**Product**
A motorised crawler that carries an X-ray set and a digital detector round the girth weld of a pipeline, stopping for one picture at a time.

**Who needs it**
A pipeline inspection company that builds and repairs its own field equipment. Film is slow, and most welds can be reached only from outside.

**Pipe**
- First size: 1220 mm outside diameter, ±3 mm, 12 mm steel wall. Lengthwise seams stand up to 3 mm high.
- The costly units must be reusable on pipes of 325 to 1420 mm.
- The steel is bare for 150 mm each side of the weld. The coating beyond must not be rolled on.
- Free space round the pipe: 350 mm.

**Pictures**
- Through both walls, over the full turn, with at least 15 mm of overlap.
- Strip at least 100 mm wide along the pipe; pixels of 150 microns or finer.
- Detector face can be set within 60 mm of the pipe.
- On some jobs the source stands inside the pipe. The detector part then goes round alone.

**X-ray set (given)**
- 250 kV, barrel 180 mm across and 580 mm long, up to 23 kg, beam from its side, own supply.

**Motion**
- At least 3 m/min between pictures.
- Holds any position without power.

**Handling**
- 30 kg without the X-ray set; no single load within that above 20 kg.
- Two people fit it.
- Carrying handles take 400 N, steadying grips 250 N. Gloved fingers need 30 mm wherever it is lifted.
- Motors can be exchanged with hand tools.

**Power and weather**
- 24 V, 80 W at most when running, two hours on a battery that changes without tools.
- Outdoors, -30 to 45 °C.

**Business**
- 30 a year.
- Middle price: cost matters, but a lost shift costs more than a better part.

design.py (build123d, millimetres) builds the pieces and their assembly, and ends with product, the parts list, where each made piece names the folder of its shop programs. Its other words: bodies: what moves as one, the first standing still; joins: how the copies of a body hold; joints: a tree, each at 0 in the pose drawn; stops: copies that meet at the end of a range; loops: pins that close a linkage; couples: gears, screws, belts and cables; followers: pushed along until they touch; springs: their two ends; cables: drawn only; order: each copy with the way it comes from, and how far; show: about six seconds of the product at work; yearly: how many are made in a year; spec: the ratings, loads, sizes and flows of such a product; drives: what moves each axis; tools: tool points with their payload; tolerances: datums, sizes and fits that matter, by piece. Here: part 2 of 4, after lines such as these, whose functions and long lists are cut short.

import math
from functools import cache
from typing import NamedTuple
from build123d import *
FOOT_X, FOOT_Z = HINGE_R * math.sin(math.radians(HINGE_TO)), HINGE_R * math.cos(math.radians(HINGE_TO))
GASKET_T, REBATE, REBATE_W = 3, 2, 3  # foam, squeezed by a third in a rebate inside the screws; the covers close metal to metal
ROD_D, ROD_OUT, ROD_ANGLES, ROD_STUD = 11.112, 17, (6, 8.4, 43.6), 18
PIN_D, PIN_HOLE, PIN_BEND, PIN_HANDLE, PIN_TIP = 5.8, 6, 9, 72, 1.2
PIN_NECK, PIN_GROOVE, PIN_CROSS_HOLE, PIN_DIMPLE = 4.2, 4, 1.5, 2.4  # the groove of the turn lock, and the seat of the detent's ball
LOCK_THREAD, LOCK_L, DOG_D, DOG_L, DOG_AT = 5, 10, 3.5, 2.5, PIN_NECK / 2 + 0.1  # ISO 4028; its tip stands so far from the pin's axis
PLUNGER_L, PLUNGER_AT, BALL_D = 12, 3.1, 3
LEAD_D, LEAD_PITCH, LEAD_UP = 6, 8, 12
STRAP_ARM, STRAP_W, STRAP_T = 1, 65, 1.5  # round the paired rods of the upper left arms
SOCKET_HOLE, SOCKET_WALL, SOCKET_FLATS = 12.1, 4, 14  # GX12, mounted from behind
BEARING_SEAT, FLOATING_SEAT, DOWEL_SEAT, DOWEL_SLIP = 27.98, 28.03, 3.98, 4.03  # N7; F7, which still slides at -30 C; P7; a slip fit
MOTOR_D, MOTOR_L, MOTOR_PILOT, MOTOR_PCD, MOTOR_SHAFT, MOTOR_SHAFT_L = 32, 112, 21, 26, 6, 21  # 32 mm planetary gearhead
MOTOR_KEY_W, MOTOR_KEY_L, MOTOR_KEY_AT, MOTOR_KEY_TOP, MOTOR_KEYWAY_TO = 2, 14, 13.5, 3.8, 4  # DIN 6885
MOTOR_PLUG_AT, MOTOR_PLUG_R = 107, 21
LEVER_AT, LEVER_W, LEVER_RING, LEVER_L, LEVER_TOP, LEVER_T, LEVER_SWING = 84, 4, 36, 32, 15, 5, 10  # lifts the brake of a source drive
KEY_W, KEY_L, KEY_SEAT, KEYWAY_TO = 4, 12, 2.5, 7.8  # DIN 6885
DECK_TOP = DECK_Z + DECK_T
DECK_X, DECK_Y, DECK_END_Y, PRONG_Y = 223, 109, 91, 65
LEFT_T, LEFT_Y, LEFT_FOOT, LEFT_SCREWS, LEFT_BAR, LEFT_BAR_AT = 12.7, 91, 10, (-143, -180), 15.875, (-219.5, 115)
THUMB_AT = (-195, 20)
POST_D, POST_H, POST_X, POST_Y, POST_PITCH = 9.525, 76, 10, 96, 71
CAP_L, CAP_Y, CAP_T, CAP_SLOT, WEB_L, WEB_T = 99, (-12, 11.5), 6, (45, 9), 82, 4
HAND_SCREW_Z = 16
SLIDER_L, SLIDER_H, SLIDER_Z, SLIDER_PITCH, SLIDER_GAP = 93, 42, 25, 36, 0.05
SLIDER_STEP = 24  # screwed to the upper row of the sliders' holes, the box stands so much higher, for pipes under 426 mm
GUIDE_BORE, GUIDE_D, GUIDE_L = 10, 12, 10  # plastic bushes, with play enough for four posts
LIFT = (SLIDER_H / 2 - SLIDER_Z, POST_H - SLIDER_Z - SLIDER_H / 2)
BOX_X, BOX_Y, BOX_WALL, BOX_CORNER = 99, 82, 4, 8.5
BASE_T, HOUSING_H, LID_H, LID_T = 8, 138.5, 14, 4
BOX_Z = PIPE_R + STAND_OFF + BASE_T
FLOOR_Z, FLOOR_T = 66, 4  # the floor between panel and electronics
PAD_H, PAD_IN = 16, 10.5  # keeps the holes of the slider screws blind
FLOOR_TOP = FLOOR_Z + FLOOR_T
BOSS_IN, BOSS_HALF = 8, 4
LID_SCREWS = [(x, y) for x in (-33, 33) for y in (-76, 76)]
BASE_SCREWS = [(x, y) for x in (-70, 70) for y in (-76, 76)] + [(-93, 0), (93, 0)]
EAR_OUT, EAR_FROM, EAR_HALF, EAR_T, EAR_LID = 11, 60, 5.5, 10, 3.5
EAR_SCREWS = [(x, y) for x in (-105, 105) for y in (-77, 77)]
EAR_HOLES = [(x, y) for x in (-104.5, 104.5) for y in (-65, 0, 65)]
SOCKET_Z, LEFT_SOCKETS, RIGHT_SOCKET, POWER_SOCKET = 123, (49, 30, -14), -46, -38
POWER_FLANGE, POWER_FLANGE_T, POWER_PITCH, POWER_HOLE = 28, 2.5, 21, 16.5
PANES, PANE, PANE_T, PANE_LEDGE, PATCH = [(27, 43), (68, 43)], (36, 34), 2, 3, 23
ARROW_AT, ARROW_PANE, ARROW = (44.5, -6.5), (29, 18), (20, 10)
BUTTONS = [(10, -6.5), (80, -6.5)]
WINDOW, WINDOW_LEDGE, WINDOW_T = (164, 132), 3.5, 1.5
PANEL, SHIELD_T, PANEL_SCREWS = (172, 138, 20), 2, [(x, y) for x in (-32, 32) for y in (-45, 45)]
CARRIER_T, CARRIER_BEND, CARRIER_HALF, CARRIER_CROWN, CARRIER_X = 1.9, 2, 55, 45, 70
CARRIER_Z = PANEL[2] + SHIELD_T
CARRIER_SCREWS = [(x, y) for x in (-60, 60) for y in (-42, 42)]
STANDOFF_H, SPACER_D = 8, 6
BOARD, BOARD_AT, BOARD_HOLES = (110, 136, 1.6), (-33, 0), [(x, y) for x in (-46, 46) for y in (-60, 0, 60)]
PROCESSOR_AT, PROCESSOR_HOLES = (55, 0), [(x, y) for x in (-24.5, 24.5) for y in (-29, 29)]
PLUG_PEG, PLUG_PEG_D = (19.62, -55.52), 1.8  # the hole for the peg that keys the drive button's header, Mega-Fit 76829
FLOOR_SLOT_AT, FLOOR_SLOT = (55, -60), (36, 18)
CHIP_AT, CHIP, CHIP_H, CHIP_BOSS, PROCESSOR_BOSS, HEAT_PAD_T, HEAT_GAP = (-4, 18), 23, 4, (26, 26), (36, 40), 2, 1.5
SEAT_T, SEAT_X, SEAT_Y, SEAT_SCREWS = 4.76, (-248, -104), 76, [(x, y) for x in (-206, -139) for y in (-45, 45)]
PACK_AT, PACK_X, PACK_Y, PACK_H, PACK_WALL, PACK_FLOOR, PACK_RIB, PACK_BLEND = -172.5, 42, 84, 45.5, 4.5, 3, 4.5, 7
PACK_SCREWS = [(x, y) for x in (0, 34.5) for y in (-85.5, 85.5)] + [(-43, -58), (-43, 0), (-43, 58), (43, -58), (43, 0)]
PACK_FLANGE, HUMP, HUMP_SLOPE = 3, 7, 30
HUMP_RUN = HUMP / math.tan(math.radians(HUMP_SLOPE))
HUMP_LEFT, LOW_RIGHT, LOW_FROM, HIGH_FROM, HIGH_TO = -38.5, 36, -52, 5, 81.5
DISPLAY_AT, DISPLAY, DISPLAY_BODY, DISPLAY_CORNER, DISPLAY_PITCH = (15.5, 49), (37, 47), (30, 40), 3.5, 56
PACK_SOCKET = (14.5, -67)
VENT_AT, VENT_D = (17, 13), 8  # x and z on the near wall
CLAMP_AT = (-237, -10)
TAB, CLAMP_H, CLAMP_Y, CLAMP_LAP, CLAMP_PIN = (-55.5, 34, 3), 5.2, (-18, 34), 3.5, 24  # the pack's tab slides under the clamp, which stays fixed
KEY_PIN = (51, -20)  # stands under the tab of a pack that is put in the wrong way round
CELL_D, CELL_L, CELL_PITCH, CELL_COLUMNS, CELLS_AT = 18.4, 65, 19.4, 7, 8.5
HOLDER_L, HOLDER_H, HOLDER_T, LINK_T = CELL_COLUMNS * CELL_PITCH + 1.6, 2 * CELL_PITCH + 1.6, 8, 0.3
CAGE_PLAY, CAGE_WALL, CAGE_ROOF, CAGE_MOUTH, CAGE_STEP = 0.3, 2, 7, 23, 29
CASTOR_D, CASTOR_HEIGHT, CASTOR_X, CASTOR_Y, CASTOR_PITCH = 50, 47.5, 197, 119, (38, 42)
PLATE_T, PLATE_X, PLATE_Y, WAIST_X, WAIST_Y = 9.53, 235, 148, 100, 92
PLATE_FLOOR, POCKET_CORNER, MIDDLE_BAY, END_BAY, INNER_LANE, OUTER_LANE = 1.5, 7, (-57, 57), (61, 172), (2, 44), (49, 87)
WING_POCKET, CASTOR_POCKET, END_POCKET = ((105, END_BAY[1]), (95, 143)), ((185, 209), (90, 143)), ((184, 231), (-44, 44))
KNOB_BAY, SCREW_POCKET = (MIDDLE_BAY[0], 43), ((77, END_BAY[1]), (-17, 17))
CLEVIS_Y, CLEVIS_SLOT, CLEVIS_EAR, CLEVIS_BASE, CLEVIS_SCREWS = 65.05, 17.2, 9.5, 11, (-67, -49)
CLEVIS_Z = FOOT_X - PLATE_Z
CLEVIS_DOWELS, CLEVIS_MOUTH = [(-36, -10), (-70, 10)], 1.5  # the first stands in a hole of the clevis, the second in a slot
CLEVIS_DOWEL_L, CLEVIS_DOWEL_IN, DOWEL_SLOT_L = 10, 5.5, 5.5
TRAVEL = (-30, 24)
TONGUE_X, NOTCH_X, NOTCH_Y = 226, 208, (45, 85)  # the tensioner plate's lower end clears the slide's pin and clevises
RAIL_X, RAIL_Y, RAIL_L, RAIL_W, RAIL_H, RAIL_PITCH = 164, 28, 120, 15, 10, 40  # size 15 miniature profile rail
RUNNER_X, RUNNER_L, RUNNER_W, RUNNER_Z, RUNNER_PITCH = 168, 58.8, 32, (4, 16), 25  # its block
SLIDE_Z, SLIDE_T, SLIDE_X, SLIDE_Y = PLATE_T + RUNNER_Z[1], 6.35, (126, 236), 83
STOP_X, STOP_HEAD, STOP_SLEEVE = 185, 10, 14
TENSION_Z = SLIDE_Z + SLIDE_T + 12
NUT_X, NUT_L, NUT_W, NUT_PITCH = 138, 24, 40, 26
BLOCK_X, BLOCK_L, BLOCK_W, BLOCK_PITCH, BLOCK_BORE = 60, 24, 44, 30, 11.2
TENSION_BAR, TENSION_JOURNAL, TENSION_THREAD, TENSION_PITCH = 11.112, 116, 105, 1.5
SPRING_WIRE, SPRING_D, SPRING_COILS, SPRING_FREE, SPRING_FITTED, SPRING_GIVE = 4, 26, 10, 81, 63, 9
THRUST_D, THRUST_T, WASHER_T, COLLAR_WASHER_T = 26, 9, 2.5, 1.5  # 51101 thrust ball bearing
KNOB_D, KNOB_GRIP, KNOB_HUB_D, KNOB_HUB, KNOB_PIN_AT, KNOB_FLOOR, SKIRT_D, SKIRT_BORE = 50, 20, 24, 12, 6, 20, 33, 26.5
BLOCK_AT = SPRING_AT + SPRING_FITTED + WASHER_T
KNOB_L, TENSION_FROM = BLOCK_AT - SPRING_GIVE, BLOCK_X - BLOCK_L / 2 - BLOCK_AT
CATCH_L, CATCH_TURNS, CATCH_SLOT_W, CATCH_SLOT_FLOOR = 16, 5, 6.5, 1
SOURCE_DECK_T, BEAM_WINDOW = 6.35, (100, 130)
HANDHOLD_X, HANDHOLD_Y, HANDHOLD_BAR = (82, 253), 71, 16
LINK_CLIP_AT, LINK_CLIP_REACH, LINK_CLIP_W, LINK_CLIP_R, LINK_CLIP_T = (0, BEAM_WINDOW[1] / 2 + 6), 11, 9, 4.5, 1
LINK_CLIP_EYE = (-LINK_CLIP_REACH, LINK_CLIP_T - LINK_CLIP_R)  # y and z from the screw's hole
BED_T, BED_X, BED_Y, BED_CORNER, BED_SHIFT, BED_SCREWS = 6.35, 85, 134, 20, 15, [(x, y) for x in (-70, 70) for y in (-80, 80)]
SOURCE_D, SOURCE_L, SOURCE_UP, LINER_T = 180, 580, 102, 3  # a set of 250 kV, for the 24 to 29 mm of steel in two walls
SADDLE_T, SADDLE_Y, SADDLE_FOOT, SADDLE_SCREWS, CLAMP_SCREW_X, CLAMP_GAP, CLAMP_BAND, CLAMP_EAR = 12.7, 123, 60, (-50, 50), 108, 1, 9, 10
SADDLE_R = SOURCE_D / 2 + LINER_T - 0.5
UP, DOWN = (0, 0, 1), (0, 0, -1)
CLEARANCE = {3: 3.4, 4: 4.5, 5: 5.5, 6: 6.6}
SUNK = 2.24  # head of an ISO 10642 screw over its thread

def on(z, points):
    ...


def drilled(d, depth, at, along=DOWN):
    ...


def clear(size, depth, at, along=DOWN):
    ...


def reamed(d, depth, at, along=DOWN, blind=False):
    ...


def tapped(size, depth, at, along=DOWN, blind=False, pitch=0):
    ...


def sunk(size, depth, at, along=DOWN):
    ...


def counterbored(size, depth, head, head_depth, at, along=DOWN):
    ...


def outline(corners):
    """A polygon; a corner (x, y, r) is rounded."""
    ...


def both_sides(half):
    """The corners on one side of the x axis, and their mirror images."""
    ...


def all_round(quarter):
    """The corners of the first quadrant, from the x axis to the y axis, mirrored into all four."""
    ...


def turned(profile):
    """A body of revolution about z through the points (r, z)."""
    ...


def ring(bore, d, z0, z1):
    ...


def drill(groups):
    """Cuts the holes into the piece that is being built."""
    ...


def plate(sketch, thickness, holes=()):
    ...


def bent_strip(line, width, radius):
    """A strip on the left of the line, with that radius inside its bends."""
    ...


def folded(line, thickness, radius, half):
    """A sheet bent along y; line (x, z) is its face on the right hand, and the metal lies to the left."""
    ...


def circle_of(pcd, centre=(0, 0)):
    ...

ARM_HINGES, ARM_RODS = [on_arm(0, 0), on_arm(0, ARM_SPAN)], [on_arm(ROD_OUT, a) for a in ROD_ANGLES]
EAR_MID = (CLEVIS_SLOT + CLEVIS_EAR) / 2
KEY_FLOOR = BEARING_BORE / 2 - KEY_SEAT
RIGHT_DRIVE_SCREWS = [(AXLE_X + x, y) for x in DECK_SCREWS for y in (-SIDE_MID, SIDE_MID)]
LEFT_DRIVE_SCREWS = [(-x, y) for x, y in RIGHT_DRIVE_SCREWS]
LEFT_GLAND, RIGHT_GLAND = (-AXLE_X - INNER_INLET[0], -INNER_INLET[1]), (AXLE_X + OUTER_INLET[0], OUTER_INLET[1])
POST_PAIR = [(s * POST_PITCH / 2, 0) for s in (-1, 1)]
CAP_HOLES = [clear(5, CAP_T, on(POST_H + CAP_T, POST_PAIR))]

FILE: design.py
WEB_Y, WEB_FOOT, WEB_SLOT_Z = CAP_Y[1] - WEB_T, 0.3, HAND_SCREW_Z + sum(LIFT) / 2


@cache
def make_cap_bracket():
    with BuildPart() as cap:
        with BuildSketch(Plane.XY.offset(POST_H)):
            with Locations((0, sum(CAP_Y) / 2)):
                RectangleRounded(CAP_L, CAP_Y[1] - CAP_Y[0], 5)
            SlotOverall(*CAP_SLOT, mode=Mode.SUBTRACT)
        extrude(amount=CAP_T)
        with BuildSketch(Plane.XZ.offset(-CAP_Y[1])):
            half = [(WEB_L / 2, WEB_FOOT, 3), (WEB_L / 2, POST_H, 3.4), (CAP_L / 2 - 5, POST_H), (CAP_L / 2 - 5, POST_H + 1)]
            add(outline([*half, *((-c[0], *c[1:]) for c in reversed(half))]))
            with Locations((0, WEB_SLOT_Z)):
                SlotCenterToCenter(LIFT[1] - LIFT[0] + 1, CLEARANCE[6], rotation=90, mode=Mode.SUBTRACT)
        extrude(amount=WEB_T)
        drill(CAP_HOLES)
    return cap.part


SLIDER_Y = (BOX_Y - POST_Y, WEB_Y - SLIDER_GAP)
SLIDER_W, SLIDER_GRIP, SLIDER_ROW = SLIDER_Y[1] - SLIDER_Y[0], 12.5, HAND_SCREW_Z - SLIDER_Z
SLIDER_HOLES = [reamed(GUIDE_D, SLIDER_H, on(SLIDER_H / 2, POST_PAIR)), tapped(6, SLIDER_W, [(0, SLIDER_Y[1], SLIDER_ROW)], (0, -1, 0)),
                counterbored(5, SLIDER_W, 9.5, SLIDER_W - SLIDER_GRIP, [(s * SLIDER_PITCH / 2, SLIDER_Y[1], SLIDER_ROW + z) for z in (0, SLIDER_STEP) for s in (-1, 1)], (0, -1, 0))]


@cache
def make_slider():
    with BuildPart() as slider:
        extrude(outline([(-SLIDER_L / 2, SLIDER_Y[0]), (SLIDER_L / 2, SLIDER_Y[0]), (SLIDER_L / 2, SLIDER_Y[1], 4), (-SLIDER_L / 2, SLIDER_Y[1], 4)]), SLIDER_H / 2, both=True)
        drill(SLIDER_HOLES)
    return slider.part


# ================================================================ detector box
def box_room(screws):
    """The inside of the box, with a boss on the wall for each screw."""
    with BuildSketch() as room:
        RectangleRounded(2 * (BOX_X - BOX_WALL), 2 * (BOX_Y - BOX_WALL), BOX_CORNER)
        for x, y in screws:
            add(wall_boss(x, y, BOSS_HALF), mode=Mode.SUBTRACT)
    return room.sketch


def wall_boss(x, y, half, inward=BOSS_IN):
    foot, run = half + inward, 4
    boss = outline([(-foot - run, 1), (-foot - run, 0), (-foot, 0, BOX_CORNER), (-half, -inward, 4), (half, -inward, 4), (foot, 0, BOX_CORNER), (foot + run, 0), (foot + run, 1)])
    if abs(y) > BOX_Y - 10:
        return Location((x, math.copysign(BOX_Y - BOX_WALL, y)), 0 if y > 0 else 180) * boss
    return Location((math.copysign(BOX_X - BOX_WALL, x), y), -90 if x > 0 else 90) * boss


def widened(room, width):
    with BuildSketch() as sketch:
        add(room)
        offset(amount=width)
    return sketch.sketch


def flange_screws(u, v):
    return [(u + a * POWER_PITCH / 2, v + b * POWER_PITCH / 2) for a in (-1, 1) for b in (-1, 1)]


SLIDER_BOX_Z = DECK_TOP + HAND_SCREW_Z - BOX_Z
READOUT_Z = CARRIER_Z + CARRIER_T + STANDOFF_H
CHIP_BOSS_Z, PROCESSOR_BOSS_Z = READOUT_Z + CHIP_H + HEAT_GAP, FLOOR_TOP + STANDOFF_H - HEAT_GAP
BOARD_POSTS = [(BOARD_AT[0] + x, BOARD_AT[1] + y) for x, y in BOARD_HOLES]
PROCESSOR_POSTS = [(PROCESSOR_AT[0] + x, PROCESSOR_AT[1] + y) for x, y in PROCESSOR_HOLES]
HOUSING_HOLES = [
    tapped(3, 8, on(HOUSING_H, LID_SCREWS), blind=True),
    tapped(3, EAR_T, on(HOUSING_H, EAR_SCREWS)),
    clear(3, EAR_T, on(HOUSING_H, EAR_HOLES)),
    tapped(3, FLOOR_T, on(FLOOR_TOP, BOARD_POSTS + PROCESSOR_POSTS)),
    clear(3, FLOOR_T, on(FLOOR_TOP, CARRIER_SCREWS)),
    tapped(3, 9, on(0, BASE_SCREWS), UP, blind=True),
    drilled(SOCKET_HOLE, BOX_WALL, [(-BOX_X, y, SOCKET_Z) for y in LEFT_SOCKETS], (1, 0, 0)),
    drilled(POWER_HOLE, BOX_WALL, [(-BOX_X, POWER_SOCKET, SOCKET_Z)], (1, 0, 0)),
    tapped(3, BOX_WALL, [(-BOX_X, y, z) for y, z in flange_screws(POWER_SOCKET, SOCKET_Z)], (1, 0, 0)),
    drilled(SOCKET_HOLE, BOX_WALL, [(BOX_X, RIGHT_SOCKET, SOCKET_Z)], (-1, 0, 0)),
    *(tapped(5, 9, [(POST_X + k * SLIDER_PITCH / 2, s * BOX_Y, SLIDER_BOX_Z) for k in (-1, 1)], (0, -s, 0), blind=True) for s in (-1, 1)),
]


@cache
def make_detector_housing():
    with BuildPart() as housing:
        Box(2 * BOX_X, 2 * BOX_Y, HOUSING_H, align=(Align.CENTER, Align.CENTER, Align.MIN))
        with BuildSketch(Plane.XY.offset(HOUSING_H)):
            for y0, y1 in ((-BOX_Y, -EAR_FROM), (-EAR_HALF, EAR_HALF), (EAR_FROM, BOX_Y)):
                with Locations((0, (y0 + y1) / 2)):
                    Rectangle(2 * (BOX_X + EAR_OUT), y1 - y0)
        extrude(amount=-EAR_T)
        extrude(Pos(0, 0, FLOOR_TOP) * box_room(LID_SCREWS), HOUSING_H, dir=UP, mode=Mode.SUBTRACT)
        extrude(box_room(BASE_SCREWS), FLOOR_Z, dir=UP, mode=Mode.SUBTRACT)
        for y in (-BOX_Y, BOX_Y):
            extrude(Pos(0, 0, FLOOR_Z) * wall_boss(POST_X, y, SLIDER_PITCH / 2 + 6, PAD_IN), PAD_H, dir=DOWN)
        for at, size, root, face in ((CHIP_AT, CHIP_BOSS, FLOOR_Z, CHIP_BOSS_Z), (PROCESSOR_AT, PROCESSOR_BOSS, FLOOR_TOP, PROCESSOR_BOSS_Z)):
            with BuildSketch(Plane.XY.offset(root)):
                with Locations(at):
                    RectangleRounded(*size, 3)
            extrude(amount=face - root)
        with BuildSketch(Plane.XY.offset(FLOOR_Z)):
            with Locations(FLOOR_SLOT_AT):
                SlotOverall(*FLOOR_SLOT)
        extrude(amount=FLOOR_T, mode=Mode.SUBTRACT)
        drill(HOUSING_HOLES)
    return housing.part


LID_HOLES = [clear(3, LID_H, on(LID_H, LID_SCREWS)), clear(3, EAR_LID, on(EAR_LID, EAR_SCREWS + EAR_HOLES)), drilled(22.5, LID_T, on(LID_H, BUTTONS))]
LID_OPENINGS = [*((at, PANE) for at in PANES), (ARROW_AT, ARROW_PANE)]
PANE_CORNER, PANE_PLAY = 5, 0.2


@cache
def make_detector_lid():
    tip = BOX_X + EAR_OUT
    with BuildPart() as lid:
        extrude(outline(all_round([(tip, EAR_HALF, 2), (BOX_X, EAR_HALF, 5), (BOX_X, EAR_FROM, 5), (tip, EAR_FROM, 2), (tip, BOX_Y, 2)])), EAR_LID, dir=UP)
        with BuildSketch():
            RectangleRounded(2 * BOX_X, 2 * BOX_Y, 2)
        extrude(amount=LID_H)
        extrude(box_room(LID_SCREWS), LID_H - LID_T, dir=UP, mode=Mode.SUBTRACT)
        extrude(widened(box_room(LID_SCREWS), REBATE_W), REBATE, dir=UP, mode=Mode.SUBTRACT)
        for at, (w, h) in LID_OPENINGS:
            for inset, depth in ((0, PANE_T), (PANE_LEDGE, LID_T)):
                with BuildSketch(Plane.XY.offset(LID_H)):
                    with Locations(at):
                        RectangleRounded(w - 2 * inset, h - 2 * inset, PANE_CORNER if not inset else 3.5)
                extrude(amount=-depth, mode=Mode.SUBTRACT)
        drill(LID_HOLES)
    return lid.part


ARROW_OUTLINE = [(-ARROW[0] / 2, -ARROW[1] / 2 - 1, 0.5), (ARROW[0] / 2, -ARROW[1] / 2 - 1, 0.5), (0, ARROW[1] / 2 - 1, 0.5)]
MASK_T = PANE_T / 2  # the lens closes the whole opening, and the frame lies on it as a mask


def pane(size, opening=None, thickness=PANE_T):
    with BuildPart() as part:
        with BuildSketch():
            RectangleRounded(size[0] - 2 * PANE_PLAY, size[1] - 2 * PANE_PLAY, PANE_CORNER - PANE_PLAY)
            if opening:
                add(opening, mode=Mode.SUBTRACT)
        extrude(amount=thickness)
    return part.part


@cache
def make_antenna_frame():
    return pane(PANE, outline(all_round([(PATCH / 2 + PANE_PLAY, PATCH / 2 + PANE_PLAY, 1)])))


@cache
def make_radio_window():
    return pane(PANE)


@cache
def make_arrow_frame():
    return pane(ARROW_PANE, outline(ARROW_OUTLINE), MASK_T)


@cache
def make_arrow_lens():
    return pane(ARROW_PANE, thickness=PANE_T - MASK_T)


def gasket(room):
    """Drawn at its free thickness."""
    with BuildSketch() as rim:
        add(widened(room, REBATE_W - 0.1))
        add(room, mode=Mode.SUBTRACT)
    return plate(rim.sketch, GASKET_T)


@cache
def make_lid_gasket():
    return gasket(box_room(LID_SCREWS))


@cache
def make_base_gasket():
    return gasket(box_room(BASE_SCREWS))


BASE_HOLES = [sunk(3, BASE_T, on(0, BASE_SCREWS), UP)]
WINDOW_SEAT = BASE_T - 4


@cache
def make_base_frame():
    with BuildPart() as base:
        with BuildSketch():
            RectangleRounded(2 * BOX_X, 2 * BOX_Y, 2)
            RectangleRounded(*WINDOW, 7, mode=Mode.SUBTRACT)
        extrude(amount=BASE_T)
        with BuildSketch(Plane.XY.offset(WINDOW_SEAT)):
            RectangleRounded(WINDOW[0] + 2 * WINDOW_LEDGE, WINDOW[1] + 2 * WINDOW_LEDGE, 7)
        extrude(amount=BASE_T, mode=Mode.SUBTRACT)
        extrude(Pos(0, 0, BASE_T) * widened(box_room(BASE_SCREWS), REBATE_W), REBATE, dir=DOWN, mode=Mode.SUBTRACT)
        drill(BASE_HOLES)
    return base.part


CARRIER_UNDER = FLOOR_Z - CARRIER_Z - CARRIER_T
CARRIER_LINE = [(-CARRIER_X, CARRIER_UNDER), (-CARRIER_CROWN, CARRIER_UNDER), (-CARRIER_CROWN, 0), (CARRIER_CROWN, 0), (CARRIER_CROWN, CARRIER_UNDER), (CARRIER_X, CARRIER_UNDER)]
CARRIER_HOLES = [clear(3, CARRIER_T, on(CARRIER_T, PANEL_SCREWS)), drilled(4.2, CARRIER_T, on(CARRIER_UNDER + CARRIER_T, CARRIER_SCREWS))]


@cache
def make_panel_carrier():
    """Holds the panel under the housing's floor."""
    with BuildPart() as carrier:
        add(folded(CARRIER_LINE, CARRIER_T, CARRIER_BEND, CARRIER_HALF))
        drill(CARRIER_HOLES)
    return carrier.part


def board_blank(size, holes):
    return plate(outline(all_round([(size[0] / 2, size[1] / 2, 3)])), size[2], [drilled(3.2, size[2], on(size[2], holes))])


@cache
def make_control_board():
    with BuildPart() as board:
        add(board_blank(BOARD, BOARD_HOLES))
        drill([drilled(PLUG_PEG_D, BOARD[2], on(BOARD[2], [PLUG_PEG]))])
    return board.part


# ================================================================ battery
PACK_ROOM = all_round([(PACK_X - PACK_WALL, PACK_Y - PACK_WALL, 7)])
THUMB_X, THUMB_Z, THUMB_FACE = THUMB_AT[0] - PACK_AT, THUMB_AT[1] - SEAT_T, LEFT_Y - 0.1
THUMB_BOSS, THUMB_BOSS_H = [(THUMB_X - 9, 1 - PACK_Y), (THUMB_X - 5, -THUMB_FACE, 1), (THUMB_X + 5, -THUMB_FACE, 1), (THUMB_X + 9, 1 - PACK_Y)], THUMB_Z + 8
TAB_OUTLINE = both_sides([(1 - PACK_X, TAB[1] + 10), (TAB[0], TAB[1] - 2, 3)])


def pack_outline(*lugs):
    """The wall, with a rib for each lid screw; ribs and lugs blend into it."""
    with BuildSketch() as wall:
        RectangleRounded(2 * PACK_X, 2 * PACK_Y, 2)
        with Locations(*PACK_SCREWS):
            Circle(PACK_RIB)
        for lug in lugs:
            add(outline(lug))
        offset(amount=PACK_BLEND)
        offset(amount=-PACK_BLEND)
    return wall.sketch


PACK_HOLES = [tapped(3, 8, on(PACK_H, PACK_SCREWS), blind=True), tapped(4, 6.5, [(THUMB_X, -THUMB_FACE, THUMB_Z)], (0, 1, 0), blind=True),
              tapped(VENT_D, PACK_WALL, [(VENT_AT[0], -PACK_Y, VENT_AT[1])], (0, 1, 0), pitch=1)]


@cache
def make_battery_case():
    with BuildPart() as case:
        extrude(pack_outline(), PACK_H, dir=UP)
        extrude(pack_outline(THUMB_BOSS), THUMB_BOSS_H, dir=UP)
        extrude(pack_outline(THUMB_BOSS, TAB_OUTLINE), TAB[2], dir=UP)
        extrude(Pos(0, 0, PACK_FLOOR) * outline(PACK_ROOM), PACK_H, dir=UP, mode=Mode.SUBTRACT)
        extrude(Pos(0, 0, PACK_H) * widened(outline(PACK_ROOM), REBATE_W), REBATE, dir=DOWN, mode=Mode.SUBTRACT)
        drill(PACK_HOLES)
    return case.part


@cache
def make_battery_gasket():
    return gasket(outline(PACK_ROOM))


CAGE_H, CAGE_X, CAGE_Y = PACK_H - PACK_FLOOR - 0.2, PACK_X - PACK_WALL - CAGE_PLAY, PACK_Y - PACK_WALL - CAGE_PLAY


@cache
def make_cell_cage():
    """Drops over the cells, and is shut in by the lid. It holds the block on all sides, keeps its links off the case, and leaves the wires a way over the holders."""
    inner, wide = CELL_L / 2 + LINK_T + CAGE_PLAY, CAGE_X - CAGE_WALL
    near, far = (CELLS_AT + s * (HOLDER_L / 2 + CAGE_PLAY) for s in (-1, 1))
    half = [(inner, 0), (inner, CAGE_STEP), (wide, CAGE_STEP + wide - inner), (wide, CAGE_H)]
    with BuildPart() as cage:
        extrude(outline(all_round([(CAGE_X, CAGE_Y, 7 - CAGE_PLAY)])), CAGE_H, dir=UP)
        extrude(outline([(-inner, near, 1), (inner, near, 1), (inner, far, 1), (-inner, far, 1)]), HOLDER_H + 0.2, dir=UP, mode=Mode.SUBTRACT)
        extrude(Plane.XZ.offset(CAGE_ROOF - far) * outline([*half, *((-x, z) for x, z in reversed(half))]), far - near - 2 * CAGE_ROOF, dir=(0, -1, 0), mode=Mode.SUBTRACT)
        with Locations((0, near + CAGE_ROOF, 0)):
            Box(2 * CAGE_MOUTH, CAGE_Y, CAGE_H, align=(Align.CENTER, Align.MAX, Align.MIN), mode=Mode.SUBTRACT)
        with Locations(*on(CAGE_H, flange_screws(*PACK_SOCKET))):
            Box(7, 8, 2, mode=Mode.SUBTRACT)
    return cage.part


PACK_TOP, PACK_POCKET = PACK_FLANGE + 2 * HUMP, 7
DISPLAY_SCREWS = [(DISPLAY_AT[0], DISPLAY_AT[1] + s * DISPLAY_PITCH / 2) for s in (-1, 1)]
PACK_LID_HOLES = [clear(3, PACK_FLANGE, on(PACK_FLANGE, PACK_SCREWS)), drilled(POWER_HOLE, PACK_FLANGE, on(PACK_FLANGE, [PACK_SOCKET])), tapped(3, PACK_FLANGE, on(PACK_FLANGE, flange_screws(*PACK_SOCKET))),
                  tapped(3, 5, on(PACK_TOP, DISPLAY_SCREWS), blind=True)]

def hump(z, left, right, near, far):
    """One step of the battery lid, sloped on its outer and near sides."""
    with BuildPart() as step:
        extrude(Plane.XZ.offset(-far) * outline([(left, z), (right, z), (right, z + HUMP), (left + HUMP_RUN, z + HUMP)]), far - near, dir=(0, -1, 0))
        extrude(Plane.YZ.offset(left) * outline([(near, z), (far, z), (far, z + HUMP), (near + HUMP_RUN, z + HUMP)]), right - left, dir=(1, 0, 0), mode=Mode.INTERSECT)
    return step.part


def display_room():
    return outline(all_round([(DISPLAY_BODY[0] / 2, DISPLAY_BODY[1] / 2, DISPLAY_CORNER)]))


@cache
def make_display_gasket():
    return gasket(display_room())


@cache
def make_battery_lid():
    with BuildPart() as lid:
        extrude(pack_outline(), PACK_FLANGE, dir=UP)
        add(hump(PACK_FLANGE, HUMP_LEFT, LOW_RIGHT, LOW_FROM, HIGH_TO))
        add(hump(PACK_FLANGE + HUMP, HUMP_LEFT + HUMP_RUN, LOW_RIGHT, HIGH_FROM, HIGH_TO))
        extrude(outline([(-24, -38, 7), (33, -38, 7), (33, 72, 7), (-24, 72, 7)]), PACK_POCKET, dir=UP, mode=Mode.SUBTRACT)
        extrude(Pos(*DISPLAY_AT) * display_room(), PACK_TOP, dir=UP, mode=Mode.SUBTRACT)
        extrude(Pos(*DISPLAY_AT, PACK_TOP) * widened(display_room(), REBATE_W), REBATE, dir=DOWN, mode=Mode.SUBTRACT)
        drill(PACK_LID_HOLES)
    return lid.part


SEAT_PINS = [(CLAMP_AT[0], CLAMP_AT[1] + CLAMP_PIN), (PACK_AT + KEY_PIN[0], KEY_PIN[1])]
SEAT_HOLES = [sunk(5, SEAT_T, on(SEAT_T, SEAT_SCREWS)), reamed(DOWEL_SEAT, SEAT_T, on(SEAT_T, SEAT_PINS)), tapped(4, SEAT_T, on(SEAT_T, [CLAMP_AT]))]


@cache
def make_battery_seat():
    with BuildPart() as seat:
        with BuildSketch():
            add(outline([(SEAT_X[0], -SEAT_Y + 4, 3), (SEAT_X[1], -SEAT_Y + 4, 3), (SEAT_X[1], SEAT_Y, 3), (PACK_AT - PACK_X, SEAT_Y, 3), (SEAT_X[0], 20, 3)]))
            with Locations((PACK_AT, 0)):
                RectangleRounded(50, 116, 8, mode=Mode.SUBTRACT)
            with Locations(LEFT_GLAND):
                Circle(9, mode=Mode.SUBTRACT)
        extrude(amount=SEAT_T)
        drill(SEAT_HOLES)
    return seat.part


CLAMP_HOLES = [sunk(4, CLAMP_H, on(CLAMP_H, [(0, 0)])), drilled(4.2, CLAMP_H, on(CLAMP_H, [(0, CLAMP_PIN)]))]
CLAMP_STEP, CLAMP_UNDER = PACK_AT + TAB[0] - CLAMP_AT[0] - 0.1, TAB[2] + 0.2


@cache
def make_battery_clamp():
    lip = CLAMP_STEP + CLAMP_LAP
    with BuildPart() as clamp:
        extrude(outline([(-7, CLAMP_Y[0], 4), (lip, CLAMP_Y[0], 1), (lip, CLAMP_Y[1], 1), (-7, CLAMP_Y[1], 4)]), CLAMP_H, dir=UP)
        with Locations((CLAMP_STEP, 0, 0)):
            Box(10, 100, CLAMP_UNDER, align=(Align.MIN, Align.CENTER, Align.MIN), mode=Mode.SUBTRACT)
        drill(CLAMP_HOLES)
    return clamp.part


# ================================================================ intermediate carriages
CASTORS = [(x, y) for x in (-CASTOR_X, CASTOR_X) for y in (-CASTOR_Y, CASTOR_Y)]
CASTOR_HOLES = [(a * CASTOR_PITCH[0] / 2, b * CASTOR_PITCH[1] / 2) for a in (-1, 1) for b in (-1, 1)]
CASTOR_SCREWS = [(x + a, y + b) for x, y in CASTORS for a, b in CASTOR_HOLES]
RAIL_HOLES, RUNNER_HOLES = [(k * RAIL_PITCH, 0) for k in (-1, 0, 1)], [(a * RUNNER_PITCH / 2, b * RUNNER_PITCH / 2) for a in (-1, 1) for b in (-1, 1)]
RAIL_SCREWS, RUNNER_SCREWS = ([(at + x, s * RAIL_Y + y) for s in (-1, 1) for x, y in holes] for at, holes in ((RAIL_X, RAIL_HOLES), (RUNNER_X, RUNNER_HOLES)))
BLOCK_SCREWS, NUT_SCREWS = [(BLOCK_X, s * BLOCK_PITCH / 2) for s in (-1, 1)], [(NUT_X, s * NUT_PITCH / 2) for s in (-1, 1)]


def clevis_screws(end):
    return [(end * (FOOT_Z + x), y) for y in (-CLEVIS_Y, CLEVIS_Y) for x in CLEVIS_SCREWS]


def clevis_dowels(end):
    return [(end * (FOOT_Z + x), end * (y - z)) for y in (-CLEVIS_Y, CLEVIS_Y) for x, z in CLEVIS_DOWELS]


def plate_dowels(tensioner):
    return clevis_dowels(-1) + clevis_dowels(1) * (not tensioner)


def plate_pockets(tensioner):
    """The middle and the size of each."""
    common = [(MIDDLE_BAY, OUTER_LANE), (END_BAY, OUTER_LANE), WING_POCKET, CASTOR_POCKET]
    plain = [*common, (END_BAY, INNER_LANE), END_POCKET]
    lower = [*common, (KNOB_BAY, INNER_LANE), SCREW_POCKET] if tensioner else [*plain, (MIDDLE_BAY, INNER_LANE)]
    return sorted({((end * (x0 + x1) / 2, side * (y0 + y1) / 2), (x1 - x0, y1 - y0)) for end, spans in ((-1, plain), (1, lower)) for (x0, x1), (y0, y1) in spans for side in (-1, 1)})


def carriage_plate_holes(tensioner):
    holes = [tapped(5, PLATE_T, on(PLATE_T, CASTOR_SCREWS)), clear(5, PLATE_T, on(PLATE_T, clevis_screws(-1) + (BLOCK_SCREWS if tensioner else clevis_screws(1)))),
             reamed(DOWEL_SEAT, CLEVIS_DOWEL_IN + 0.5, on(PLATE_T, plate_dowels(tensioner)), blind=True)]
    return holes + [clear(4, PLATE_T, on(PLATE_T, RAIL_SCREWS)), tapped(6, PLATE_T, on(PLATE_T, [(STOP_X, 0)]))] * tensioner


def carriage_plate(tensioner):
    (y0, y1), waist = NOTCH_Y, [(WAIST_X, PLATE_Y, 2), (WAIST_X, WAIST_Y, 20)]
    lower = [(TONGUE_X, y0, 2), (NOTCH_X, y0, 4), (NOTCH_X, y1, 4), (TONGUE_X, y1, 2), (TONGUE_X, PLATE_Y, 2)] if tensioner else [(PLATE_X, PLATE_Y, 2)]
    upper = [(-x, *rest) for x, *rest in [*reversed(waist), (PLATE_X, PLATE_Y, 2)]]
    with BuildPart() as part:
        extrude(outline(both_sides(lower + waist + upper)), PLATE_T, dir=UP)
        with BuildSketch(Plane.XY.offset(PLATE_FLOOR)):
            for at, size in plate_pockets(tensioner):
                with Locations(at):
                    RectangleRounded(*size, POCKET_CORNER)
        extrude(amount=PLATE_T, mode=Mode.SUBTRACT)
        drill(carriage_plate_holes(tensioner))
    return part.part


@cache
def make_intermediate_plate():
    return carriage_plate(False)


@cache
def make_tensioner_plate():
    return carriage_plate(True)


# A clevis lies about its hinge: x toward the arm, y away from the pipe.
CLEVIS_END, CLEVIS_UNDER, CLEVIS_HALF, CLEVIS_THROAT = 12, 10, CLEVIS_SLOT / 2 + CLEVIS_EAR, -14
CLEVIS_SEAT, SLIDE_CLEVIS_SEAT = PLATE_T - CLEVIS_Z, SLIDE_Z - CLEVIS_BASE - CLEVIS_Z  # the slide's pair hangs under it


DOWEL_LINE = math.degrees(math.atan2(CLEVIS_DOWELS[0][1] - CLEVIS_DOWELS[1][1], CLEVIS_DOWELS[0][0] - CLEVIS_DOWELS[1][0]))


def clevis_holes(seat):
    """The ears are tapped for lock screw and plunger, which go into the clevis at the pin's tip."""
    x, z = CLEVIS_DOWELS[0]
    return [reamed(PIN_HOLE, 2 * CLEVIS_HALF, [(0, 0, CLEVIS_HALF)]), tapped(5, CLEVIS_BASE, [(x, seat, 0) for x in CLEVIS_SCREWS], (0, 1, 0)),
            reamed(DOWEL_SLIP, CLEVIS_BASE, [(x, seat, z)], (0, 1, 0)), tapped(LOCK_THREAD, CLEVIS_UNDER - 1.6, [(0, -CLEVIS_UNDER, s * EAR_MID) for s in (-1, 1)], (0, 1, 0))]


def clevis(seat):
    heel, slot = CLEVIS_SCREWS[0] - 9, CLEVIS_SLOT / 2
    with BuildPart() as part:
        extrude(outline([(heel, seat, 1), (-22, seat, 7), (-8, -CLEVIS_UNDER, 4), (CLEVIS_END, -CLEVIS_UNDER, 5), (CLEVIS_END, 9, 5), (-18, seat + CLEVIS_BASE, 8), (heel, seat + CLEVIS_BASE, 3)]), CLEVIS_HALF, both=True)
        extrude(Plane.XZ * outline(both_sides([(CLEVIS_THROAT, slot, 5), (CLEVIS_END - 2 * CLEVIS_MOUTH, slot), (CLEVIS_END, slot + CLEVIS_MOUTH)])), 40, both=True, mode=Mode.SUBTRACT)
        with BuildSketch(Plane.XZ.offset(-seat)):
            with Locations(CLEVIS_DOWELS[1]):
                SlotOverall(DOWEL_SLOT_L, DOWEL_SLIP, rotation=DOWEL_LINE)
        extrude(amount=-CLEVIS_BASE, mode=Mode.SUBTRACT)
        drill(clevis_holes(seat))
    return part.part


@cache
def make_clevis():
    return clevis(CLEVIS_SEAT)


@cache
def make_slide_clevis():
    return clevis(SLIDE_CLEVIS_SEAT)


SLIDE_HOLES = [sunk(5, SLIDE_T, on(0, NUT_SCREWS), UP), clear(5, SLIDE_T, on(SLIDE_T, clevis_screws(1))), clear(3, SLIDE_T, on(SLIDE_T, RUNNER_SCREWS)),
               reamed(DOWEL_SEAT, SLIDE_T, on(SLIDE_T, clevis_dowels(1)))]


@cache
def make_tension_slide():
    """The stop screw's head stands in the slot, which ends the travel and catches the slide if the screw fails."""
    (x0, x1), waist = SLIDE_X, RAIL_Y + RUNNER_W / 2 + 2
    with BuildPart() as slide:
        with BuildSketch():
            add(outline(both_sides([(x0, NUT_W / 2 + 2, 3), (x0 + NUT_L, waist, 6), (x0 + 42, waist, 12), (x0 + 60, SLIDE_Y, 3), (x1, SLIDE_Y, 3)])))
            with Locations((STOP_X - sum(TRAVEL) / 2, 0)):
                RectangleRounded(TRAVEL[1] - TRAVEL[0] + STOP_HEAD, STOP_HEAD + 2, 3, mode=Mode.SUBTRACT)
        extrude(amount=SLIDE_T)
        drill(SLIDE_HOLES)
    return slide.part


NUT_AXIS, BLOCK_AXIS = TENSION_Z - SLIDE_Z - SLIDE_T, TENSION_Z - PLATE_T
BLOCK_TOP = BLOCK_AXIS + SKIRT_D / 2 + 1
NUT_HOLES = [tapped(10, NUT_L, [(NUT_L / 2, 0, NUT_AXIS)], (-1, 0, 0)), tapped(5, 11, on(0, [(0, y) for _, y in NUT_SCREWS]), UP, blind=True)]
BLOCK_HOLES = [drilled(BLOCK_BORE, BLOCK_L, [(BLOCK_L / 2, 0, BLOCK_AXIS)], (-1, 0, 0)), tapped(5, 15, on(0, [(0, y) for _, y in BLOCK_SCREWS]), UP, blind=True),
               tapped(6, BLOCK_TOP - BLOCK_AXIS - 3, [(0, 0, BLOCK_TOP)])]


def screw_block(length, width, height, holes):
    with BuildPart() as block:
        extrude(Plane.YZ * outline([(-width / 2, 0), (width / 2, 0), (width / 2, height, 6), (-width / 2, height, 6)]), length / 2, both=True)
        drill(holes)
    return block.part


@cache
def make_tension_nut():
    return screw_block(NUT_L, NUT_W, NUT_AXIS + 9, NUT_HOLES)


@cache
def make_thrust_block():
    return screw_block(BLOCK_L, BLOCK_W, BLOCK_TOP, BLOCK_HOLES)


TENSION_L, COLLAR_AT = TENSION_JOURNAL + TENSION_THREAD, BLOCK_AT + BLOCK_L + COLLAR_WASHER_T
TENSION_PROFILE = [(0, TENSION_L), (4, TENSION_L), (5, TENSION_L - 1), (5, TENSION_JOURNAL), (TENSION_BAR / 2, TENSION_JOURNAL), (TENSION_BAR / 2, 0.6), (TENSION_BAR / 2 - 0.6, 0), (0, 0)]
TENSION_HOLES = [reamed(4, TENSION_BAR + 1, [(TENSION_BAR / 2 + 0.5, 0, KNOB_PIN_AT)], (-1, 0, 0))]


@cache
def make_tension_screw():
    with BuildPart() as screw:
        add(turned(TENSION_PROFILE))
        with BuildSketch(Plane.YZ.offset(-CATCH_SLOT_FLOOR)):
            with Locations((0, BLOCK_AT + (BLOCK_L - SPRING_GIVE) / 2)):
                SlotCenterToCenter(SPRING_GIVE + 1, CATCH_SLOT_W, rotation=90)
        extrude(amount=-TENSION_BAR, mode=Mode.SUBTRACT)
        drill(TENSION_HOLES)
    return screw.part


KNOB_SHOULDER = KNOB_HUB + KNOB_GRIP
KNOB_OUTSIDE = [(KNOB_HUB_D / 2 - 0.4, 0), (KNOB_HUB_D / 2, 0.4), (KNOB_HUB_D / 2, KNOB_HUB), (KNOB_D / 2 - 1, KNOB_HUB), (KNOB_D / 2, KNOB_HUB + 1), (KNOB_D / 2, KNOB_SHOULDER - 1), (KNOB_D / 2 - 1, KNOB_SHOULDER),
                (SKIRT_D / 2, KNOB_SHOULDER), (SKIRT_D / 2, KNOB_L - 0.4), (SKIRT_D / 2 - 0.4, KNOB_L)]
KNOB_HOLES = [reamed(DOWEL_SEAT, KNOB_HUB_D, [(KNOB_HUB_D / 2, 0, KNOB_PIN_AT)], (-1, 0, 0))]


@cache
def make_tension_knob():
    """The skirt covers bearing and spring. Its gap to the thrust block shows the tension; when it has closed, the skirt rubs and the knob goes stiff."""
    with BuildPart() as knob:
        add(turned([(BLOCK_BORE / 2, 0.3), (BLOCK_BORE / 2 + 0.3, 0), *KNOB_OUTSIDE, (SKIRT_BORE / 2 + 0.5, KNOB_L), (SKIRT_BORE / 2, KNOB_L - 0.5), (SKIRT_BORE / 2, KNOB_FLOOR), (BLOCK_BORE / 2, KNOB_FLOOR)]))
        drill(KNOB_HOLES)
    return knob.part


@cache
def make_tension_spring():
    return ring(SPRING_D - 2 * SPRING_WIRE, SPRING_D, 0, SPRING_FITTED)


# ================================================================ source carriage
SOURCE_DECK_HOLES = [clear(5, SOURCE_DECK_T, on(SOURCE_DECK_T, RIGHT_DRIVE_SCREWS + LEFT_DRIVE_SCREWS)), tapped(6, SOURCE_DECK_T, on(SOURCE_DECK_T, BED_SCREWS)),
                     tapped(4, SOURCE_DECK_T, on(SOURCE_DECK_T, [LINK_CLIP_AT]))]


@cache
def make_source_deck():
    """The opening at each end leaves a handhold, and room for fingers at the brake's release screw."""
    with BuildPart() as deck:
        with BuildSketch():
            add(outline(all_round([(HANDHOLD_X[1] + HANDHOLD_BAR, DECK_END_Y, 12), (210, DECK_END_Y, 4), (192, DECK_Y, 4)])))
            RectangleRounded(*BEAM_WINDOW, 10, mode=Mode.SUBTRACT)
            with GridLocations(sum(HANDHOLD_X), 0, 2, 1):
                RectangleRounded(HANDHOLD_X[1] - HANDHOLD_X[0], 2 * HANDHOLD_Y, 14, mode=Mode.SUBTRACT)
        extrude(amount=SOURCE_DECK_T)
        drill(SOURCE_DECK_HOLES)
    return deck.part


SADDLE_PLACES = [(x, y) for y in (-SADDLE_Y, SADDLE_Y) for x in SADDLE_SCREWS]
BED_HOLES = [sunk(6, BED_T, on(0, SADDLE_PLACES), UP)]


@cache
def make_seat_plate():
    """The slots let the source shift along the pipe, for shots beside the weld."""
    with BuildPart() as bed:
        with BuildSketch():
            add(outline(all_round([(BED_X, BED_Y - BED_CORNER, 6), (BED_X - BED_CORNER, BED_Y, 6)])))
            RectangleRounded(BEAM_WINDOW[0], 2 * (SADDLE_Y - 22), 12, mode=Mode.SUBTRACT)
            with Locations(*BED_SCREWS):
                SlotCenterToCenter(2 * BED_SHIFT, CLEARANCE[6], rotation=90, mode=Mode.SUBTRACT)
        extrude(amount=BED_T)
        drill(BED_HOLES)
    return bed.part


# Saddle and cap lie about the source's axis.
CLAMP_X = CLAMP_SCREW_X + 8
SADDLE_HOLES = [tapped(6, 12, [(x, -SOURCE_UP, SADDLE_T / 2) for x in SADDLE_SCREWS], (0, 1, 0), blind=True),
                tapped(6, 16, [(s * CLAMP_SCREW_X, -CLAMP_GAP / 2, SADDLE_T / 2) for s in (-1, 1)], (0, -1, 0), blind=True)]
CLAMP_CAP_HOLES = [clear(6, CLAMP_EAR, [(s * CLAMP_SCREW_X, CLAMP_GAP / 2 + CLAMP_EAR, SADDLE_T / 2) for s in (-1, 1)], (0, -1, 0))]


@cache
def make_source_saddle():
    with BuildPart() as saddle:
        with BuildSketch():
            add(outline([(-SADDLE_FOOT, -SOURCE_UP, 3), (SADDLE_FOOT, -SOURCE_UP, 3), (CLAMP_X, -24, 6), (CLAMP_X, -CLAMP_GAP / 2, 1), (-CLAMP_X, -CLAMP_GAP / 2, 1), (-CLAMP_X, -24, 6)]))
            Circle(SADDLE_R, mode=Mode.SUBTRACT)
        extrude(amount=SADDLE_T)
        drill(SADDLE_HOLES)
    return saddle.part


@cache
def make_clamp_cap():
    with BuildPart() as cap:
        with BuildSketch():
            Circle(SADDLE_R + CLAMP_BAND)
            add(outline([(x, y, 1) for x, y in ((-CLAMP_X, CLAMP_GAP / 2), (CLAMP_X, CLAMP_GAP / 2), (CLAMP_X, CLAMP_GAP / 2 + CLAMP_EAR), (-CLAMP_X, CLAMP_GAP / 2 + CLAMP_EAR))]))
            Circle(SADDLE_R, mode=Mode.SUBTRACT)
            with Locations((0, CLAMP_GAP / 2)):
                Rectangle(4 * CLAMP_X, 2 * CLAMP_X, align=(Align.CENTER, Align.MAX), mode=Mode.SUBTRACT)
        extrude(amount=SADDLE_T)
        drill(CLAMP_CAP_HOLES)
    return cap.part


# ================================================================ standard parts
HEX_KEY = {3: 2.5, 4: 3, 5: 4, 6: 5}


def headed(d, length, head, key, recess):
    """A screw whose head has the profile given, with a hexagon socket."""
    tip = min(0.12 * d, 0.6)
    with BuildPart() as screw:
        add(turned([(0, -length), (d / 2 - tip, -length), (d / 2, tip - length), *head, (0, head[-1][1])]))
        with BuildSketch(Plane.XY.offset(head[-1][1])):
            RegularPolygon(key / 2, 6, major_radius=False)
        extrude(amount=-recess, mode=Mode.SUBTRACT)
    return screw.part


@cache
def cap_screw(d, length):
    r = {3: 5.5, 4: 7, 5: 8.5, 6: 10}[d] / 2
    return headed(d, length, [(d / 2, 0), (r, 0), (r, 0.9 * d), (0.9 * r, d)], HEX_KEY[d], 0.55 * d)


@cache
def sunk_screw(d, length):
    return headed(d, length, [(d / 2, -(SUNK - 1) * d / 2), (SUNK * d / 2, 0)], HEX_KEY[d] - 0.5 - 0.5 * (d > 4), 0.44 * d)


@cache
def button_screw(d, length):
    r = 0.95 * d
    return headed(d, length, [(d / 2, 0), (r, 0), (r, 0.08 * d), (0.9 * r, 0.22 * d), (0.42 * r, 0.55 * d)], HEX_KEY[d] - 0.5 - 0.5 * (d > 4), 0.33 * d)


@cache
def set_screw(d, length):
    return headed(d, length, [(d / 2, 0)], d / 2, 0.39 * length)


@cache
def thumb_screw(d, length):
    """DIN 464, high knurled head."""
    collar, head, height, rim = {4: (8, 16, 9.5, 3.5), 6: (12, 24, 15, 5)}[d]
    return turned([(0, -length), (d / 2 - 0.5, -length), (d / 2, 0.5 - length), (d / 2, 0), (collar / 2, 0), (collar / 2, height - rim), (head / 2 - 0.5, height - rim), (head / 2, height - rim + 0.5),
                   (head / 2, height - 0.5), (head / 2 - 0.5, height), (0, height)])


@cache
def dowel(d, length):
    return turned([(0, 0), (d / 2 - 0.4, 0), (d / 2, 0.4), (d / 2, length - 0.4), (d / 2 - 0.4, length), (0, length)])


def hexagon(across, z0, z1):
    with BuildPart() as part:
        with BuildSketch(Plane.XY.offset(z0)):
            RegularPolygon(across / 2, 6, major_radius=False)
        extrude(amount=z1 - z0)
    return part.part


def fused(*bodies, less=()):
    with BuildPart() as part:
        for body in bodies:
            add(body)
        for body in less:
            add(body, mode=Mode.SUBTRACT)
    return part.part


def slab(w, h, z0, z1, r=0.5, at=(0, 0)):
    with BuildPart() as part:
        with BuildSketch(Plane.XY.offset(z0)):
            with Locations(at):
                RectangleRounded(w, h, r)
        extrude(amount=z1 - z0)
    return part.part


def make_dome_nut():
    return fused(hexagon(8, 0, 4), turned([(0, 4), (3.8, 4), (3.8, 10, 3.6), (0, 10)]), less=[ring(0, 5, 0, 6)])


def make_thin_nut():
    return fused(hexagon(16, 0, 5), less=[ring(0, 10, 0, 5)])


def standoff(stud):
    return fused(hexagon(5.5, 0, STANDOFF_H), ring(0, 3, -stud, 0), less=[ring(0, 3, 2, STANDOFF_H)])


def make_clinch_nut():
    return turned([(1.5, -0.9), (2.1, -0.9), (2.1, 0), (3.15, 0), (3.15, 1.5), (1.5, 1.5)])


def make_lock_screw():
    """ISO 4028; z = 0 lies on the pin's axis."""
    r, root, top = LOCK_THREAD / 2, DOG_AT + DOG_L, DOG_AT + LOCK_L
    return fused(turned([(0, DOG_AT), (DOG_D / 2, DOG_AT), (DOG_D / 2, root), (r, root + r - DOG_D / 2), (r, top), (0, top)]), less=[hexagon(2.5, top - 3, top)])


def make_ball_plunger():
    """z = 0 lies on the pin's axis, and the ball sits in its dimple."""
    top = PLUNGER_AT + PLUNGER_L
    with BuildPart() as plunger:
        add(ring(0, LOCK_THREAD, PLUNGER_AT, top))
        with Locations((0, 0, (PIN_D - PIN_DIMPLE) / 2 + BALL_D / math.sqrt(2))):
            Sphere(BALL_D / 2)
        add(hexagon(2.5, top - 2, top), mode=Mode.SUBTRACT)
    return plunger.part


def make_rod_strap():
    """Lies round the first two cross rods of an arm frame."""
    with BuildPart() as strap:
        with BuildSketch(Plane.XZ):
            SlotCenterPoint((Vector(ARM_RODS[0]) + Vector(ARM_RODS[1])) / 2, ARM_RODS[1], ROD_D + 2 * STRAP_T)
            SlotCenterPoint((Vector(ARM_RODS[0]) + Vector(ARM_RODS[1])) / 2, ARM_RODS[1], ROD_D, mode=Mode.SUBTRACT)
        extrude(amount=STRAP_W / 2, both=True)
    return strap.part


def rail_section(play):
    """Across y and z, with a ball groove in each side."""
    w, h = RAIL_W / 2 + play, RAIL_H + play
    half = [(w, 0), (w, 5.5 + play), (w - 1.2, 6.2 + play), (w - 1.2, 7.8 - play), (w, 8.5 - play), (w, h)]
    return Plane.YZ * outline([*half, *((-y, z) for y, z in reversed(half))])


def make_slide_rail():
    with BuildPart() as rail:
        extrude(rail_section(0), RAIL_L / 2, both=True)
        drill([drilled(4, 7, on(0, RAIL_HOLES), UP)])
    return rail.part


def make_slide_block():
    with BuildPart() as block:
        add(slab(RUNNER_L, RUNNER_W, *RUNNER_Z))
        extrude(rail_section(0.03), RUNNER_L, both=True, mode=Mode.SUBTRACT)
        drill([drilled(3, 4.5, on(RUNNER_Z[1], RUNNER_HOLES))])
    return block.part


def make_battery_vent():
    """z = 0 lies on the wall."""
    return fused(turned([(0, -6), (VENT_D / 2, -6), (VENT_D / 2, 0), (5, 0), (5, 4.5, 1), (0, 4.5)]), hexagon(11, 0, 2.5), less=[ring(0, 5, -6, 2)])


def make_key():
    with BuildPart() as key:
        with BuildSketch(Plane.YZ.offset(KEY_FLOOR)):
            SlotOverall(KEY_L, KEY_W, rotation=90)
        extrude(amount=KEY_W)
    return key.part


def make_gearmotor():
    """Gearhead, motor, brake and encoder in a row, with the keyed plug of its lead; the flange face is z = 0."""
    r = MOTOR_D / 2
    with BuildPart() as motor:
        add(turned([(3.1, 2), (MOTOR_PILOT / 2 - 0.02, 2), (MOTOR_PILOT / 2 - 0.02, 0), (r, 0), (r, -43), (r - 1, -43), (r - 1, -86), (r, -86), (r, -102), (r - 1.5, -102), (r - 1.5, -MOTOR_L), (0, -MOTOR_L), (0, -10), (3.1, -10)]))
        add(Rot(0, 0, -45) * slab(12, 16, -MOTOR_PLUG_AT - 2.5, -MOTOR_PLUG_AT + 2.5, at=(MOTOR_PLUG_R - 6, 0)))
        drill([drilled(3, 6, on(0, circle_of(MOTOR_PCD)))])
    return motor.part


def make_brake_lever():
    """Turns on the motor's waist, and lifts the brake by its ramps; the brake's own springs bring it back."""
    with BuildPart() as lever:
        with BuildSketch():
            Circle(LEVER_RING / 2)
            with Locations((0, LEVER_TOP)):
                Rectangle(LEVER_L, LEVER_T, align=(Align.MAX, Align.MAX))
            Circle(MOTOR_D / 2 - 0.95, mode=Mode.SUBTRACT)
        extrude(amount=LEVER_W / 2, both=True)
    return lever.part


def make_gearmotor_shaft():
    r = MOTOR_SHAFT / 2 - 0.01
    with BuildPart() as shaft:
        add(turned([(0, -9.9), (r, -9.9), (r, MOTOR_SHAFT_L - 0.4), (r - 0.4, MOTOR_SHAFT_L), (0, MOTOR_SHAFT_L)]))
        with BuildSketch(Plane.YZ):
            with Locations((0, MOTOR_KEY_AT)):
                SlotOverall(MOTOR_KEY_L, MOTOR_KEY_W, rotation=90)
        extrude(amount=MOTOR_KEY_TOP)
    return shaft.part


def make_lead_clip():
    """Grips a cross rod, which runs along y, and holds two leads across it."""
    with BuildPart() as clip:
        with BuildSketch(Plane.XZ):
            Circle(ROD_D / 2 + 2)
            Circle(ROD_D / 2 - 0.02, mode=Mode.SUBTRACT)
            Rectangle(9.5, ROD_D, align=(Align.CENTER, Align.MAX), mode=Mode.SUBTRACT)
        extrude(amount=LEAD_PITCH + 1, both=True)
        with BuildSketch(Plane.YZ):
            with Locations((0, ROD_D / 2 + 0.5)):
                Rectangle(2 * LEAD_PITCH + 2, 8, align=(Align.CENTER, Align.MIN))
            with Locations(*[(s * LEAD_PITCH / 2, LEAD_UP) for s in (-1, 1)]):
                Circle(LEAD_D / 2, mode=Mode.SUBTRACT)
        extrude(amount=4, both=True)
    return clip.part


def make_link_clip():
    """DIN 3016; its tab lies on z = 0, and the lead runs along x."""
    with BuildPart() as clip:
        with BuildSketch(Plane.YZ):
            with Locations((-LINK_CLIP_REACH, 0)):
                Rectangle(LINK_CLIP_REACH + LINK_CLIP_W / 2, LINK_CLIP_T, align=(Align.MIN, Align.MIN))
            with Locations(LINK_CLIP_EYE):
                Circle(LINK_CLIP_R)
                Circle(LEAD_D / 2, mode=Mode.SUBTRACT)
        extrude(amount=LINK_CLIP_W / 2, both=True)
        drill([drilled(4.3, LINK_CLIP_T, [(0, 0, LINK_CLIP_T)])])
    return clip.part


def make_castor_fork():
    """The plate's seat is z = 0. The fork is bolted to a boss of the plate, and the wheel hangs below."""
    with BuildPart() as fork:
        extrude(Plane.YZ * bent_strip([(11.5, -CASTOR_HEIGHT - 9), (11.5, -9), (-11.5, -9), (-11.5, -CASTOR_HEIGHT - 9)][::-1], 2, 2), 18, both=True)
        extrude(Plane.XZ * outline([(-18, 0), (-18, -12), (-8, -CASTOR_HEIGHT - 9, 7), (8, -CASTOR_HEIGHT - 9, 7), (18, -12), (18, 0)]), 14, both=True, mode=Mode.INTERSECT)
        add(slab(CASTOR_PITCH[0] + 12, CASTOR_PITCH[1] + 12, -2, 0, 5))
        add(turned([(0, -2), (19, -2), (19, -7, 3), (3, -7), (3, -16), (0, -16)]))
        add(hexagon(10, -14, -9))
        with Locations(Location((0, 0, -CASTOR_HEIGHT), (90, 0, 0))):
            Cylinder(3, 30)
            add(hexagon(10, 13.5, 17))
            add(hexagon(10, -18, -13.5))
        drill([clear(5, 2, on(0, CASTOR_HOLES))])
    return fork.part


def make_castor_wheel():
    r = CASTOR_D / 2
    half = [(3.05, 11.2), (7, 11.2), (7, 7), (r - 8, 7), (r - 8, 9), (r, 9, 2)]
    return turned([*half, *((c[0], -c[1], *c[2:]) for c in reversed(half))])


def make_motor_socket():
    """GX12, seven pins; z = 0 lies on the wall's outside, and the hexagon behind it."""
    return fused(turned([(0, -11), (4.5, -11), (4.5, -6), (6, -6), (6, 8), (4.5, 8), (4.5, 2), (0, 2)]), hexagon(SOCKET_FLATS, -SOCKET_WALL - 2, -SOCKET_WALL))


def make_socket_nut():
    return fused(hexagon(SOCKET_FLATS, 0, 1.8), less=[ring(0, 12, 0, 1.8)])


def make_button_nut():
    """A ring with two slots for a pin spanner."""
    return fused(ring(22, 27, -LID_T - 3, -LID_T), less=[slab(3, 30, -LID_T - 3, -LID_T - 2)])


def make_motor_plug():
    body = turned([(0, 2.2), (4.4, 2.2), (4.4, 8), (6, 8), (6, 2), (7.5, 2), (7.5, 11.5), (5.5, 12), (5.5, 29), (4.5, 31), (4.5, 38), (0, 38)])
    return fused(body, slab(6, 14, 32, 38, 2), *(Location((0, s * 4.8, 35), (0, 90, 0)) * ring(0, 3.8, -4.5, 4.5) for s in (-1, 1)))


def make_power_socket():
    """Push-lock, 16 mm, on a square flange; z = 0 lies on the wall."""
    with BuildPart() as socket:
        add(turned([(0, -12), (5, -12), (5, -7), (8, -7), (8, 0), (10, 0), (10, 6), (9.4, 6), (9.4, 9), (10, 9), (10, 11), (9.3, 12), (0, 12)]))
        add(slab(POWER_FLANGE, POWER_FLANGE, 0, POWER_FLANGE_T, 3))
        drill([drilled(3.2, POWER_FLANGE_T, on(POWER_FLANGE_T, flange_screws(0, 0)))])
    return socket.part


def make_power_plug():
    with BuildPart() as plug:
        add(turned([(0, 12), (10.05, 12), (10.05, 8.9), (9.6, 8.9), (9.6, 8), (10.05, 6.5), (10.05, 4), (12, 4), (12, 35), (11, 35), (11, 37.5), (12.5, 37.5), (12.5, 52), (10.5, 65, 2), (6, 66), (5, 70), (0, 70)]))
        with BuildSketch(Plane.XY.offset(46)):
            with PolarLocations(13, 6, 30):
                Circle(2.2)
        extrude(amount=20, mode=Mode.SUBTRACT)
        add(slab(4, 10, 13, 33, at=(12.5, 0)), mode=Mode.SUBTRACT)
    return plug.part

def make_gland():
    return fused(turned([(0, -6), (5, -6), (5, 0), (5.5, 0), (5.5, 16, 2), (0, 16)]), hexagon(13, 0, 3), hexagon(12, 6, 12), less=[ring(0, 6.2, -6, 16)])


def make_gland_nut():
    return fused(hexagon(13, 0, 2.8), less=[ring(0, 10, 0, 2.8)])


def make_push_button():
    return turned([(0, -32), (8, -32), (8, -22), (10.3, -22), (10.3, -10), (11, -10), (11, 0), (12.5, 0), (12.5, 1), (11, 2), (10, 2), (10, 1), (6.5, 1), (6.5, 2), (0, 2)])


def make_patch_antenna():
    return fused(slab(PATCH, PATCH, 0, PANE_T, 1), slab(28, 26, -1, 0, 3), slab(20, 20, -5, -1), ring(0, 2.5, PANE_T, PANE_T + 0.4))


def make_flat_panel():
    with BuildPart() as panel:
        add(slab(*PANEL[:2], 0, PANEL[2], 6))
        drill([drilled(3, 6, on(PANEL[2], PANEL_SCREWS))])
    return panel.part


def make_tungsten_shield():
    """Keeps the beam off the boards: its 2.2 g/cm2 pass a fifth of what leaves the panel at 200 keV."""
    return plate(outline(all_round([(PANEL[0] / 2 - 3, PANEL[1] / 2 - 3, 4)])), SHIELD_T, [drilled(SPACER_D + 0.4, SHIELD_T, on(SHIELD_T, PANEL_SCREWS))])


def make_readout_board():
    return fused(board_blank((76, 102, 1.6), PANEL_SCREWS), slab(CHIP, CHIP, 1.6, CHIP_H, at=CHIP_AT), slab(12, 22, 1.6, 3, at=(-22, 0)), slab(16, 21, 1.6, 14, at=(12, -40)), slab(10, 8, 1.6, 9, at=(-10, -45)), slab(44, 5, 1.6, 4, at=(0, 44)))
